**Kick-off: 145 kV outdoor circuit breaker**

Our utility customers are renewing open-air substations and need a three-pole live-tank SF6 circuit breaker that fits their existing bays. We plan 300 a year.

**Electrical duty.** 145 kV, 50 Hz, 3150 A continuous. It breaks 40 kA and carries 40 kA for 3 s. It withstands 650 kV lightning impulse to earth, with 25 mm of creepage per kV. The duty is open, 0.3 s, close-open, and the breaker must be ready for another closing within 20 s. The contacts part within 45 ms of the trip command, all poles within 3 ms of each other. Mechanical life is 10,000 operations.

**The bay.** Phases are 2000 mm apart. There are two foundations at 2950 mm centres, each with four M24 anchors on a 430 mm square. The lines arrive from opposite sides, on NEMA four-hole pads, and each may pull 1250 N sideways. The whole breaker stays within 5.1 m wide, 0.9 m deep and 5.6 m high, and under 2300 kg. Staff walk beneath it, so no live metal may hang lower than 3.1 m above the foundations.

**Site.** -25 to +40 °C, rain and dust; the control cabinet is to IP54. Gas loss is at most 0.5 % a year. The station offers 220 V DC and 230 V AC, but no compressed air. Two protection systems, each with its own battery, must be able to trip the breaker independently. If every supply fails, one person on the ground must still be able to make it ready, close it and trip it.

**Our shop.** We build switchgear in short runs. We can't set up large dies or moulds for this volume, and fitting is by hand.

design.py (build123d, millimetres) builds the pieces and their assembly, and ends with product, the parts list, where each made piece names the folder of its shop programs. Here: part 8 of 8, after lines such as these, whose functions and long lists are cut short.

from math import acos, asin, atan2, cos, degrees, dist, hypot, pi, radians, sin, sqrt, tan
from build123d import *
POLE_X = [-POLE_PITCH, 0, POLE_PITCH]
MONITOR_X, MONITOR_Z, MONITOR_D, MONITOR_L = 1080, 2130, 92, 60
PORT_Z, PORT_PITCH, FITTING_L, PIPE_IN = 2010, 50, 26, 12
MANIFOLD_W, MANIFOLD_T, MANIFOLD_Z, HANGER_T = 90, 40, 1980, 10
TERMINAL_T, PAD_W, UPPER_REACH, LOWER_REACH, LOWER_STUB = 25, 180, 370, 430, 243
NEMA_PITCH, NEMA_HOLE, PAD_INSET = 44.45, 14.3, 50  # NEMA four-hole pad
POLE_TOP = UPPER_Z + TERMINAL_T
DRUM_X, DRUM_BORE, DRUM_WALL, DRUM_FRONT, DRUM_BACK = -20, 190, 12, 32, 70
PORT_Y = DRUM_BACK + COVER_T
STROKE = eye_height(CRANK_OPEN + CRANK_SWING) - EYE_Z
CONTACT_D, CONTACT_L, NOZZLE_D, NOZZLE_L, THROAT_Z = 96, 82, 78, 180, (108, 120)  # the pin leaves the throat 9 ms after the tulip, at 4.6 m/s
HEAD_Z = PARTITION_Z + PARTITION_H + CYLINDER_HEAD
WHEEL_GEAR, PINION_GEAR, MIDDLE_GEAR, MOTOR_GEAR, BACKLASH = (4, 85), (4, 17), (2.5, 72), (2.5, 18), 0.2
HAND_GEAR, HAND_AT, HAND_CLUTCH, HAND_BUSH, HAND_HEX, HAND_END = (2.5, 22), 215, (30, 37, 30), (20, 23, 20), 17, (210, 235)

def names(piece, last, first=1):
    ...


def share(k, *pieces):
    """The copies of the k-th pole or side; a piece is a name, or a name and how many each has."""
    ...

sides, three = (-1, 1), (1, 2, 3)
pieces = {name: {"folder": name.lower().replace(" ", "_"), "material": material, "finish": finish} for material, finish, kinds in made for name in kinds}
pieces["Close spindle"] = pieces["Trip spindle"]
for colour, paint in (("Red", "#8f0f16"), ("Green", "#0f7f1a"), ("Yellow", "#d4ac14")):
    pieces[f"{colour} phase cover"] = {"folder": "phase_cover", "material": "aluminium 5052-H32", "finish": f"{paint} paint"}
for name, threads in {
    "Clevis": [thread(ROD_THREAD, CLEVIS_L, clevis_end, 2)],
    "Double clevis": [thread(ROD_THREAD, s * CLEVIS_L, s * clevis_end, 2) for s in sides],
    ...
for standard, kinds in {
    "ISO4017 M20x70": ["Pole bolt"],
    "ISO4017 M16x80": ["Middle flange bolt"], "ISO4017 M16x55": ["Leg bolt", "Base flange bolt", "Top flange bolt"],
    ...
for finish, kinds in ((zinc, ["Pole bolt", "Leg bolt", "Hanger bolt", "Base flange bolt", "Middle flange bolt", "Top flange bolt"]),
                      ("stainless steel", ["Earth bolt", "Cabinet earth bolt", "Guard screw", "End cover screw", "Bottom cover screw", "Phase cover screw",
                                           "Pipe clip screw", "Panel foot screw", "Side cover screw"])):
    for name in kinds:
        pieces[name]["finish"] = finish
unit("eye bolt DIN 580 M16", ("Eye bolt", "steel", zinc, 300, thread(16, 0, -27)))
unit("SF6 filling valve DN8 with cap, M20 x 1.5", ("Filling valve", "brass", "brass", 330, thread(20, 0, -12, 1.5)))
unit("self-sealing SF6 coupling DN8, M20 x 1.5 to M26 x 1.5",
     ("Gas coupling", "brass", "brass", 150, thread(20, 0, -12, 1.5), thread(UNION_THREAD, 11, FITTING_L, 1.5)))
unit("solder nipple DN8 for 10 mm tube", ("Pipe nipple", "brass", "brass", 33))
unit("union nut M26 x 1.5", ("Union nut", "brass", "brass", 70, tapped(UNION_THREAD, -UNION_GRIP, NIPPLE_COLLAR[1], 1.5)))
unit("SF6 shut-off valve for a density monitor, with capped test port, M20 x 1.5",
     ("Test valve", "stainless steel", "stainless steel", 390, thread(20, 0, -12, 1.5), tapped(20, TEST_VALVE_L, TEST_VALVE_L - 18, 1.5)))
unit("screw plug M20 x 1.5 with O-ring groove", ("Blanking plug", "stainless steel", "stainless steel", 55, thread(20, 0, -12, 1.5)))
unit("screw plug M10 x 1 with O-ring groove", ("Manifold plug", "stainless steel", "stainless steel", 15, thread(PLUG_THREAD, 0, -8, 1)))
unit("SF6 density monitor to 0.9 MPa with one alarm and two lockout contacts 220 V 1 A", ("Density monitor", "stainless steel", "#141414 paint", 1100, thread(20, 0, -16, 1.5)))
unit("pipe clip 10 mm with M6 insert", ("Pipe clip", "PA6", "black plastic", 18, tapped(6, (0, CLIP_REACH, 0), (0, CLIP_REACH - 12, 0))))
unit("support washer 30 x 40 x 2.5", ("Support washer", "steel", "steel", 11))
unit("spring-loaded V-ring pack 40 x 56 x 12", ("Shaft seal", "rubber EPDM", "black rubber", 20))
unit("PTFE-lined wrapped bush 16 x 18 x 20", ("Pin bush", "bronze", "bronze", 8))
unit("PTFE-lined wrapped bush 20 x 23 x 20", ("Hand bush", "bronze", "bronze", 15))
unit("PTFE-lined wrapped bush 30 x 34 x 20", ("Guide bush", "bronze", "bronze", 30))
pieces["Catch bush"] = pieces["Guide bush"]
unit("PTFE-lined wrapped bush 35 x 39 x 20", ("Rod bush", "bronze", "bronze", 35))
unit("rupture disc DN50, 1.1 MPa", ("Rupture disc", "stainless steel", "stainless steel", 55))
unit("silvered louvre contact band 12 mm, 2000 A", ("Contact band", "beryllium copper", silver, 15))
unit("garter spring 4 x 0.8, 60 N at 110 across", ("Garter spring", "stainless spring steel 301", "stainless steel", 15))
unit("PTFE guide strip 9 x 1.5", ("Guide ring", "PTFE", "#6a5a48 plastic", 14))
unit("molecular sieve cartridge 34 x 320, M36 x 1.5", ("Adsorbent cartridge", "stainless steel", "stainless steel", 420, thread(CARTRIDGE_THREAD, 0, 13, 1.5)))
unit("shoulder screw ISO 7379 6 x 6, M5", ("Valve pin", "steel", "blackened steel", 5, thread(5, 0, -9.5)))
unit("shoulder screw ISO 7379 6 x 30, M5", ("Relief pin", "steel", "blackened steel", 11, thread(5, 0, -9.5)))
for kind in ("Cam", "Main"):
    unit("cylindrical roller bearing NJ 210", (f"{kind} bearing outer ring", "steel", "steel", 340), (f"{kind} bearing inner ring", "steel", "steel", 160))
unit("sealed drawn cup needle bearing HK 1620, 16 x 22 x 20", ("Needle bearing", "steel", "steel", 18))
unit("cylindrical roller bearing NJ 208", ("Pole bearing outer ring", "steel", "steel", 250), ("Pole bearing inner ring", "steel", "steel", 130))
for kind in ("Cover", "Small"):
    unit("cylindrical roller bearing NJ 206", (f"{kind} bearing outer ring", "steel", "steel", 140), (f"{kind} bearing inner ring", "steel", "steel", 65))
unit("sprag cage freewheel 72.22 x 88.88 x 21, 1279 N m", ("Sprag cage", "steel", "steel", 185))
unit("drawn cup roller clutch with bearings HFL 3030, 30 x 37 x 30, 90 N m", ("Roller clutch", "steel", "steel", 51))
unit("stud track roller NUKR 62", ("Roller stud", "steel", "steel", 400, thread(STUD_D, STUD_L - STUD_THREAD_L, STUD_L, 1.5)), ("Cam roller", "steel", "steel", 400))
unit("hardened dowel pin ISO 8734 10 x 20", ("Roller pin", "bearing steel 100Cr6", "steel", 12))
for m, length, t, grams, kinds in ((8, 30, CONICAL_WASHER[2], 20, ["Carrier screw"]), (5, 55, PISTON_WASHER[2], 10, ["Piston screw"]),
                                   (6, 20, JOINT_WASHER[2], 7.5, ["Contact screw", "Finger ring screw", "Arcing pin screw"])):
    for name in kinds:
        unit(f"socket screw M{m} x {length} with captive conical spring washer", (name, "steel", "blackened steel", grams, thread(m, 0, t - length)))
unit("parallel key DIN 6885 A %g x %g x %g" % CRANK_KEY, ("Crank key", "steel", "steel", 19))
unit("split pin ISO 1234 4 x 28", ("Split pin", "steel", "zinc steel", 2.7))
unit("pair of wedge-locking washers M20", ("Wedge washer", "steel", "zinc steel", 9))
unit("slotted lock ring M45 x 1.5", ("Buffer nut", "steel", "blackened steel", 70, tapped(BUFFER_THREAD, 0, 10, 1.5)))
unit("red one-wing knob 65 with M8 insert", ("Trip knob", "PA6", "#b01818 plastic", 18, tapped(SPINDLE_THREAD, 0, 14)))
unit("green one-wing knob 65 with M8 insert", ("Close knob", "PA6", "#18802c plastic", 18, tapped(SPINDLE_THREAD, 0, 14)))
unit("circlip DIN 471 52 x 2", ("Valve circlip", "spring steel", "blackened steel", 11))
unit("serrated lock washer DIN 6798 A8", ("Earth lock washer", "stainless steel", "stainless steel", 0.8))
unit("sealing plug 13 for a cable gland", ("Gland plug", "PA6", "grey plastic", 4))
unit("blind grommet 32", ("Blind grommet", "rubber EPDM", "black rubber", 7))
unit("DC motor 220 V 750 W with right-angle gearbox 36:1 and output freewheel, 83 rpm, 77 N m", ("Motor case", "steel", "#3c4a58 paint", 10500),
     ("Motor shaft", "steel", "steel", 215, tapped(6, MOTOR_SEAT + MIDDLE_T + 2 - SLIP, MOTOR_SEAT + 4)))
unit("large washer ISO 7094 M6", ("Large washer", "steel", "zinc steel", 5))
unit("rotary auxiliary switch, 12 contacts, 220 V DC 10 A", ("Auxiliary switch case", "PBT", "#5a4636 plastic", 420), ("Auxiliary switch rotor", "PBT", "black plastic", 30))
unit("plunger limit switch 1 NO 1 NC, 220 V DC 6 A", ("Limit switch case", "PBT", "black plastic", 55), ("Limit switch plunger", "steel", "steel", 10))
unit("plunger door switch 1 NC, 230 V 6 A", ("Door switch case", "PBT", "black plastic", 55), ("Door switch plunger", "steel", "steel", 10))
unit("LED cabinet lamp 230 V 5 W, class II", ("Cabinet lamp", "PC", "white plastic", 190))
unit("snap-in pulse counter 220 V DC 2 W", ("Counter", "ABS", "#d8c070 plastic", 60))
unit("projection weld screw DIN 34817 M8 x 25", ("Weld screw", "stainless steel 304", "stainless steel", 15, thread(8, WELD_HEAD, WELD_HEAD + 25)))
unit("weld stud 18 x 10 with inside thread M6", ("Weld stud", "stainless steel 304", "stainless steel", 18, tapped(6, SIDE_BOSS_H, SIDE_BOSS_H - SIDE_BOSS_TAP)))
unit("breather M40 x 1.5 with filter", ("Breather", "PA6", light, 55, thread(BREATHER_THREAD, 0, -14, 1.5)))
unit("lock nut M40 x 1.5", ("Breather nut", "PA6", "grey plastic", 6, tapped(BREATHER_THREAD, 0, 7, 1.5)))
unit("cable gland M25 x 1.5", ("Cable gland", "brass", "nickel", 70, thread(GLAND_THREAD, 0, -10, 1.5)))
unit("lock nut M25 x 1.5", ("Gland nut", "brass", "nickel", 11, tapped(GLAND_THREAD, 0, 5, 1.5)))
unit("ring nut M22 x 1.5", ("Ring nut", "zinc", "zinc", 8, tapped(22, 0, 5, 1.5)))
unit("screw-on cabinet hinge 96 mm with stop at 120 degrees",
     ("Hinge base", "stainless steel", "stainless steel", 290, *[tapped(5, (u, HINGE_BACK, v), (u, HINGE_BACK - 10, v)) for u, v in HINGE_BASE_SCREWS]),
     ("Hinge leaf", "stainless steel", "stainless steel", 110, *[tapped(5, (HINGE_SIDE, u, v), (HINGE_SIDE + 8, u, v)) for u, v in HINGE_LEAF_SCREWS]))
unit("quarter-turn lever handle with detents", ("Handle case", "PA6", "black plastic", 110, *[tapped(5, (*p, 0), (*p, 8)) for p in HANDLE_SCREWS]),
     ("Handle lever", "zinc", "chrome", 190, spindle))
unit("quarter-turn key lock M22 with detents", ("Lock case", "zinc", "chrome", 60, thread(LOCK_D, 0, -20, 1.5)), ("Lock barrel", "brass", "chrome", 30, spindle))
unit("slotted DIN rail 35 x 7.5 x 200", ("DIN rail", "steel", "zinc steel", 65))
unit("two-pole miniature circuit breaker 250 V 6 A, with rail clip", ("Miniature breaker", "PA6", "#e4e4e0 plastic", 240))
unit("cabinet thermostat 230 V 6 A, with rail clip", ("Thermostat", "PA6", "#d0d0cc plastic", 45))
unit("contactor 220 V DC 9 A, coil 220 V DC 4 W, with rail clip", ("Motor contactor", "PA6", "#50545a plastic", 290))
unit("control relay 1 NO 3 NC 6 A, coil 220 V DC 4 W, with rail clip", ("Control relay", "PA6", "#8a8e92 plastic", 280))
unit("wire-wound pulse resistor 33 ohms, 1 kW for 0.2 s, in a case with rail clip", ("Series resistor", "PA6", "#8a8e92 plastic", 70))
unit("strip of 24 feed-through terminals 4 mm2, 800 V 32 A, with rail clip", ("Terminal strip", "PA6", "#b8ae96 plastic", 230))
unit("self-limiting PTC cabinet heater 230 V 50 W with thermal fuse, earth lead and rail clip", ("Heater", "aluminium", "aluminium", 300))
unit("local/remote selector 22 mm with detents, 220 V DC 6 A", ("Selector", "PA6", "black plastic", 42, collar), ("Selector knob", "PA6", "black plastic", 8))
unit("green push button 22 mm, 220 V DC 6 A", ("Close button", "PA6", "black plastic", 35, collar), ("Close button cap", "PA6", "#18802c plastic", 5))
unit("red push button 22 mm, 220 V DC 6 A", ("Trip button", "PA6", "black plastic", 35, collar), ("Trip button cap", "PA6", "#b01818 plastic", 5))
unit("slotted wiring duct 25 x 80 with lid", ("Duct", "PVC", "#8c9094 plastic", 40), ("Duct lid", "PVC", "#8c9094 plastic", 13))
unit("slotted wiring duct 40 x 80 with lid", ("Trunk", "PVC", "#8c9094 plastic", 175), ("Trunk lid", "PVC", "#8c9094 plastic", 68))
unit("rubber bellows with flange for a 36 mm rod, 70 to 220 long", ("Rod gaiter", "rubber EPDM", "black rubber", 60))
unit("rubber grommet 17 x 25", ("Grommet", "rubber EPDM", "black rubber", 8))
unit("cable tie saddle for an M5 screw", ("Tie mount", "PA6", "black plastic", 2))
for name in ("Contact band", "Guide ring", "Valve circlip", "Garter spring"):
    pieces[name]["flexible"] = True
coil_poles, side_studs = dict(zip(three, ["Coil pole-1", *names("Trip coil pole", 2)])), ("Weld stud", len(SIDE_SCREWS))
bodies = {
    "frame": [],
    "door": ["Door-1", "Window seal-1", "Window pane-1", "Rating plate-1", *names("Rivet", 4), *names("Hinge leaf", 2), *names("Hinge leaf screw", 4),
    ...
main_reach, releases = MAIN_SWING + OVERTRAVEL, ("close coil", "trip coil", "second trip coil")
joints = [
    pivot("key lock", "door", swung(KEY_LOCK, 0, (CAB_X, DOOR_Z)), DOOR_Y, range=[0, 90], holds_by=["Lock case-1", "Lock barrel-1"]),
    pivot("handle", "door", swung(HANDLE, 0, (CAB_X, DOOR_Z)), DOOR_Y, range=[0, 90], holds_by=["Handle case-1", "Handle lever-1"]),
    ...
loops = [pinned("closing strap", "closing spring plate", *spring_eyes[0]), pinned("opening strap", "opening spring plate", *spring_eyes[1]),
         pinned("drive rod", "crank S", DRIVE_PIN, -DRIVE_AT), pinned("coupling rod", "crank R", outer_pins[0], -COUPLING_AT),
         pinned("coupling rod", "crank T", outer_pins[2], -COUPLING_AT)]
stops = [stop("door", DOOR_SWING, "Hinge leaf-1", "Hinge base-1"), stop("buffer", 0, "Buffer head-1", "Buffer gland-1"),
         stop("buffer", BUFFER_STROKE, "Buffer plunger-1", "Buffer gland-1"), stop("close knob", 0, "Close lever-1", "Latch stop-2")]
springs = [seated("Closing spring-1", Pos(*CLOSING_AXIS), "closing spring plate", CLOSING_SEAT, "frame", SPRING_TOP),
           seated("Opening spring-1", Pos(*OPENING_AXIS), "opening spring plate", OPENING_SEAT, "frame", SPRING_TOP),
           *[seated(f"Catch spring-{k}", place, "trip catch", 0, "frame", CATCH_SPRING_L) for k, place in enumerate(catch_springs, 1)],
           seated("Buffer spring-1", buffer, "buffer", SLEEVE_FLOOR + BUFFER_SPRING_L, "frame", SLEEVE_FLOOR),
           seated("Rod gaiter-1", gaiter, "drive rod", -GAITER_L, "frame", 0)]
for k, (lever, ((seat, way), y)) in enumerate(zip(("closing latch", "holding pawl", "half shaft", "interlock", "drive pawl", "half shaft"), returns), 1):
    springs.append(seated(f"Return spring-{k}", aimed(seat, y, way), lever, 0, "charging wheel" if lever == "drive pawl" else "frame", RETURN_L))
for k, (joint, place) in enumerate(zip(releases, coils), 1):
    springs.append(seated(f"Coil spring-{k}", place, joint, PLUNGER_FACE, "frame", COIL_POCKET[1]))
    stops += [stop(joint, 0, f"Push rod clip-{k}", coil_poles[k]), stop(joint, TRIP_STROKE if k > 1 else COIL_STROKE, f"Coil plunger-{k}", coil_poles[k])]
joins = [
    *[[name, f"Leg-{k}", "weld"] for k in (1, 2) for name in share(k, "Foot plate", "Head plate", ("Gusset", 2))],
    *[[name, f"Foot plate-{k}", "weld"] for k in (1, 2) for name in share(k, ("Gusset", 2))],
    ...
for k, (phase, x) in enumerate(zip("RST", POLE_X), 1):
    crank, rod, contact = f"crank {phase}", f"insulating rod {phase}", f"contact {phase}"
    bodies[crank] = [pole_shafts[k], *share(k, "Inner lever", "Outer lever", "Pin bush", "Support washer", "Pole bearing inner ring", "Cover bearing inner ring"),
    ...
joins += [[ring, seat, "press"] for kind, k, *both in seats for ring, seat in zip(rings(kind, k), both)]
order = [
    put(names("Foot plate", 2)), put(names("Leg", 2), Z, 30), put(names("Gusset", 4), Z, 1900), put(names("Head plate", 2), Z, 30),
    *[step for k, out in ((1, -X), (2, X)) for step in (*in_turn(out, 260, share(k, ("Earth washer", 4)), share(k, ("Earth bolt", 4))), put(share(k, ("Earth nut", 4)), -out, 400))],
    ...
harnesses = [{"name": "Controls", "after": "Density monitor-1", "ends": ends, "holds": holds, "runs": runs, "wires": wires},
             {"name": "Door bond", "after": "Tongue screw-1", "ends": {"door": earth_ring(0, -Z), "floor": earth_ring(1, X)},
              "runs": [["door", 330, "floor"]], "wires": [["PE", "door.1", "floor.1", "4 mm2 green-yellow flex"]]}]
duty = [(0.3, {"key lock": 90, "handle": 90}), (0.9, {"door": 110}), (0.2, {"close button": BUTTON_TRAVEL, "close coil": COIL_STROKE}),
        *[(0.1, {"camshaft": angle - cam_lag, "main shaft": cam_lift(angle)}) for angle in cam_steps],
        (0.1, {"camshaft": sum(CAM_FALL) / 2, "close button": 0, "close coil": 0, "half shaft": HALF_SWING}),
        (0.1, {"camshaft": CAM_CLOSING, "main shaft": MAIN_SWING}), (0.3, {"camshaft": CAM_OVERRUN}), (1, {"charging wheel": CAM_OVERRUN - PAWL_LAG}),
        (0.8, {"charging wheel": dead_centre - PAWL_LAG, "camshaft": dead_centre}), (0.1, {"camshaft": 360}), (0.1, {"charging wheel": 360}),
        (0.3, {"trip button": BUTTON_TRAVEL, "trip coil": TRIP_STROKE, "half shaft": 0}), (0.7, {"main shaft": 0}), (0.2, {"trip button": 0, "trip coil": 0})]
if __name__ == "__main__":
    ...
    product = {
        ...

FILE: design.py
        "pieces": pieces, "bodies": bodies, "joins": joins, "joints": joints, "loops": loops, "stops": stops, "springs": springs,
        "couples": [{"follows": "pinion shaft", "drive": "charging wheel", "ratio": -WHEEL_GEAR[1] / PINION_GEAR[1], "between": ["Charging pinion-1", "Charging wheel-1"]},
                    {"follows": "motor", "drive": "pinion shaft", "ratio": -MIDDLE_GEAR[1] / MOTOR_GEAR[1], "between": ["Motor pinion-1", "Middle gear-1"]},
                    {"follows": "hand pinion", "drive": "pinion shaft", "ratio": -MIDDLE_GEAR[1] / HAND_GEAR[1], "between": ["Hand pinion-1", "Middle gear-1"]}],
        "followers": [{"joint": "closing latch", "between": ["Closing latch-1", "Push rod-1"], "toward": -1},
                      {"joint": "main shaft", "between": ["Cam roller-1", "Closing cam-1"], "pushed": True},
                      {"joint": "interlock", "between": ["Closing interlock-1", "Interlock cam-1", "Closing latch-1"], "toward": 1},
                      {"joint": "door switch", "between": ["Door switch plunger-1", "Door-1"], "toward": -1},
                      {"joint": "trip catch", "between": ["Trip catch-1", "Main lever-1"], "toward": 1},
                      {"joint": "half shaft", "between": ["Trip lever-1", "Push rod-2"], "pushed": True},
                      {"joint": "half shaft", "between": ["Trip lever-2", "Push rod-3"], "pushed": True},
                      {"joint": "buffer", "between": ["Buffer head-1", "Output lever-1"], "toward": 1},
                      {"joint": "limit switch", "between": ["Limit switch plunger-1", "Switch cam-1"], "toward": -1},
                      {"joint": "holding pawl", "between": ["Holding pawl-1", "Ratchet-1"], "toward": -1},
                      {"joint": "drive pawl", "between": ["Drive pawl-1", "Drive disc-1", "Lifting pin-1"], "toward": -1}],
        "drives": [{"joint": "charging wheel", "by": ["Motor case-1", "Motor shaft-1"], "rated": 1450, "peak": 2900, "speed": 25, "brake": False},
                   *[{"joint": joint, "by": [coil_poles[k], f"Coil plunger-{k}"], "rated": 250 if k > 1 else 210, "peak": 300, "speed": 1500, "brake": False}
                     for k, joint in enumerate(releases, 1)]],
        "tools": [{"on": f"Moving contact-{k}", "at": [x, 0, HEAD_Z + CONTACT_L], "payload_kg": 0} for k, x in enumerate(POLE_X, 1)],
        "order": order, "harnesses": harnesses,
        "show": [{"move": move, "seconds": seconds, "steady": "camshaft" in move} for seconds, move in duty],
        "stands": False, "mounted": names("Foot plate", 2),
        "fills": [*[{"in": f"{kind} porcelain-{k}", "of": "SF6 gas", "litres": litres} for kind, litres in (("Support", 27), ("Chamber", 48)) for k in three],
                  {"in": "Buffer case-1", "of": "mineral oil", "litres": 0.05}],
        "spec": {"size": [4565, 800, 5225], "grams": 2110000, "volts": 145000, "amps": 3150, "hz": 50, "ka": 40, "bil_kv": 650, "watts_lost": 1500,
                 "cooling": "natural", "ip": "IP54", "hot": dict.fromkeys(names("Heater", 2), 80),
                 "flows": [{"of": "SF6 gas", "bar": 5, "in": [MONITOR_X, PORT_Y - MANIFOLD_T / 2, MANIFOLD_Z], "out": [x + DRUM_X, 0, PORT_Z], "bore": 6} for x in POLE_X],
                 "mates": [["Upper terminal-1", "NEMA pad 4"], ["Lower terminal-1", "NEMA pad 4"], ["DIN rail-1", "DIN rail"], ["Miniature breaker-1", "DIN foot"],
                           ["Cabinet floor-1", "gland hole M25"], ["Control panel-1", "22 mm hole"]],
                 "work": [{"drive": "main shaft", "by": "spring", "out": "contact S", "travel": round(STROKE), "newtons": 2000}],
                 "loads": [{"on": "Upper terminal-1", "newtons": 1250, "way": [0, -1, 0], "at": [POLE_X[0], PAD_INSET - UPPER_REACH, POLE_TOP]},
                           *[{"in": name, "bar": 5} for name in share(1, "Crank housing", "Support porcelain", "Chamber porcelain")]]},
    }
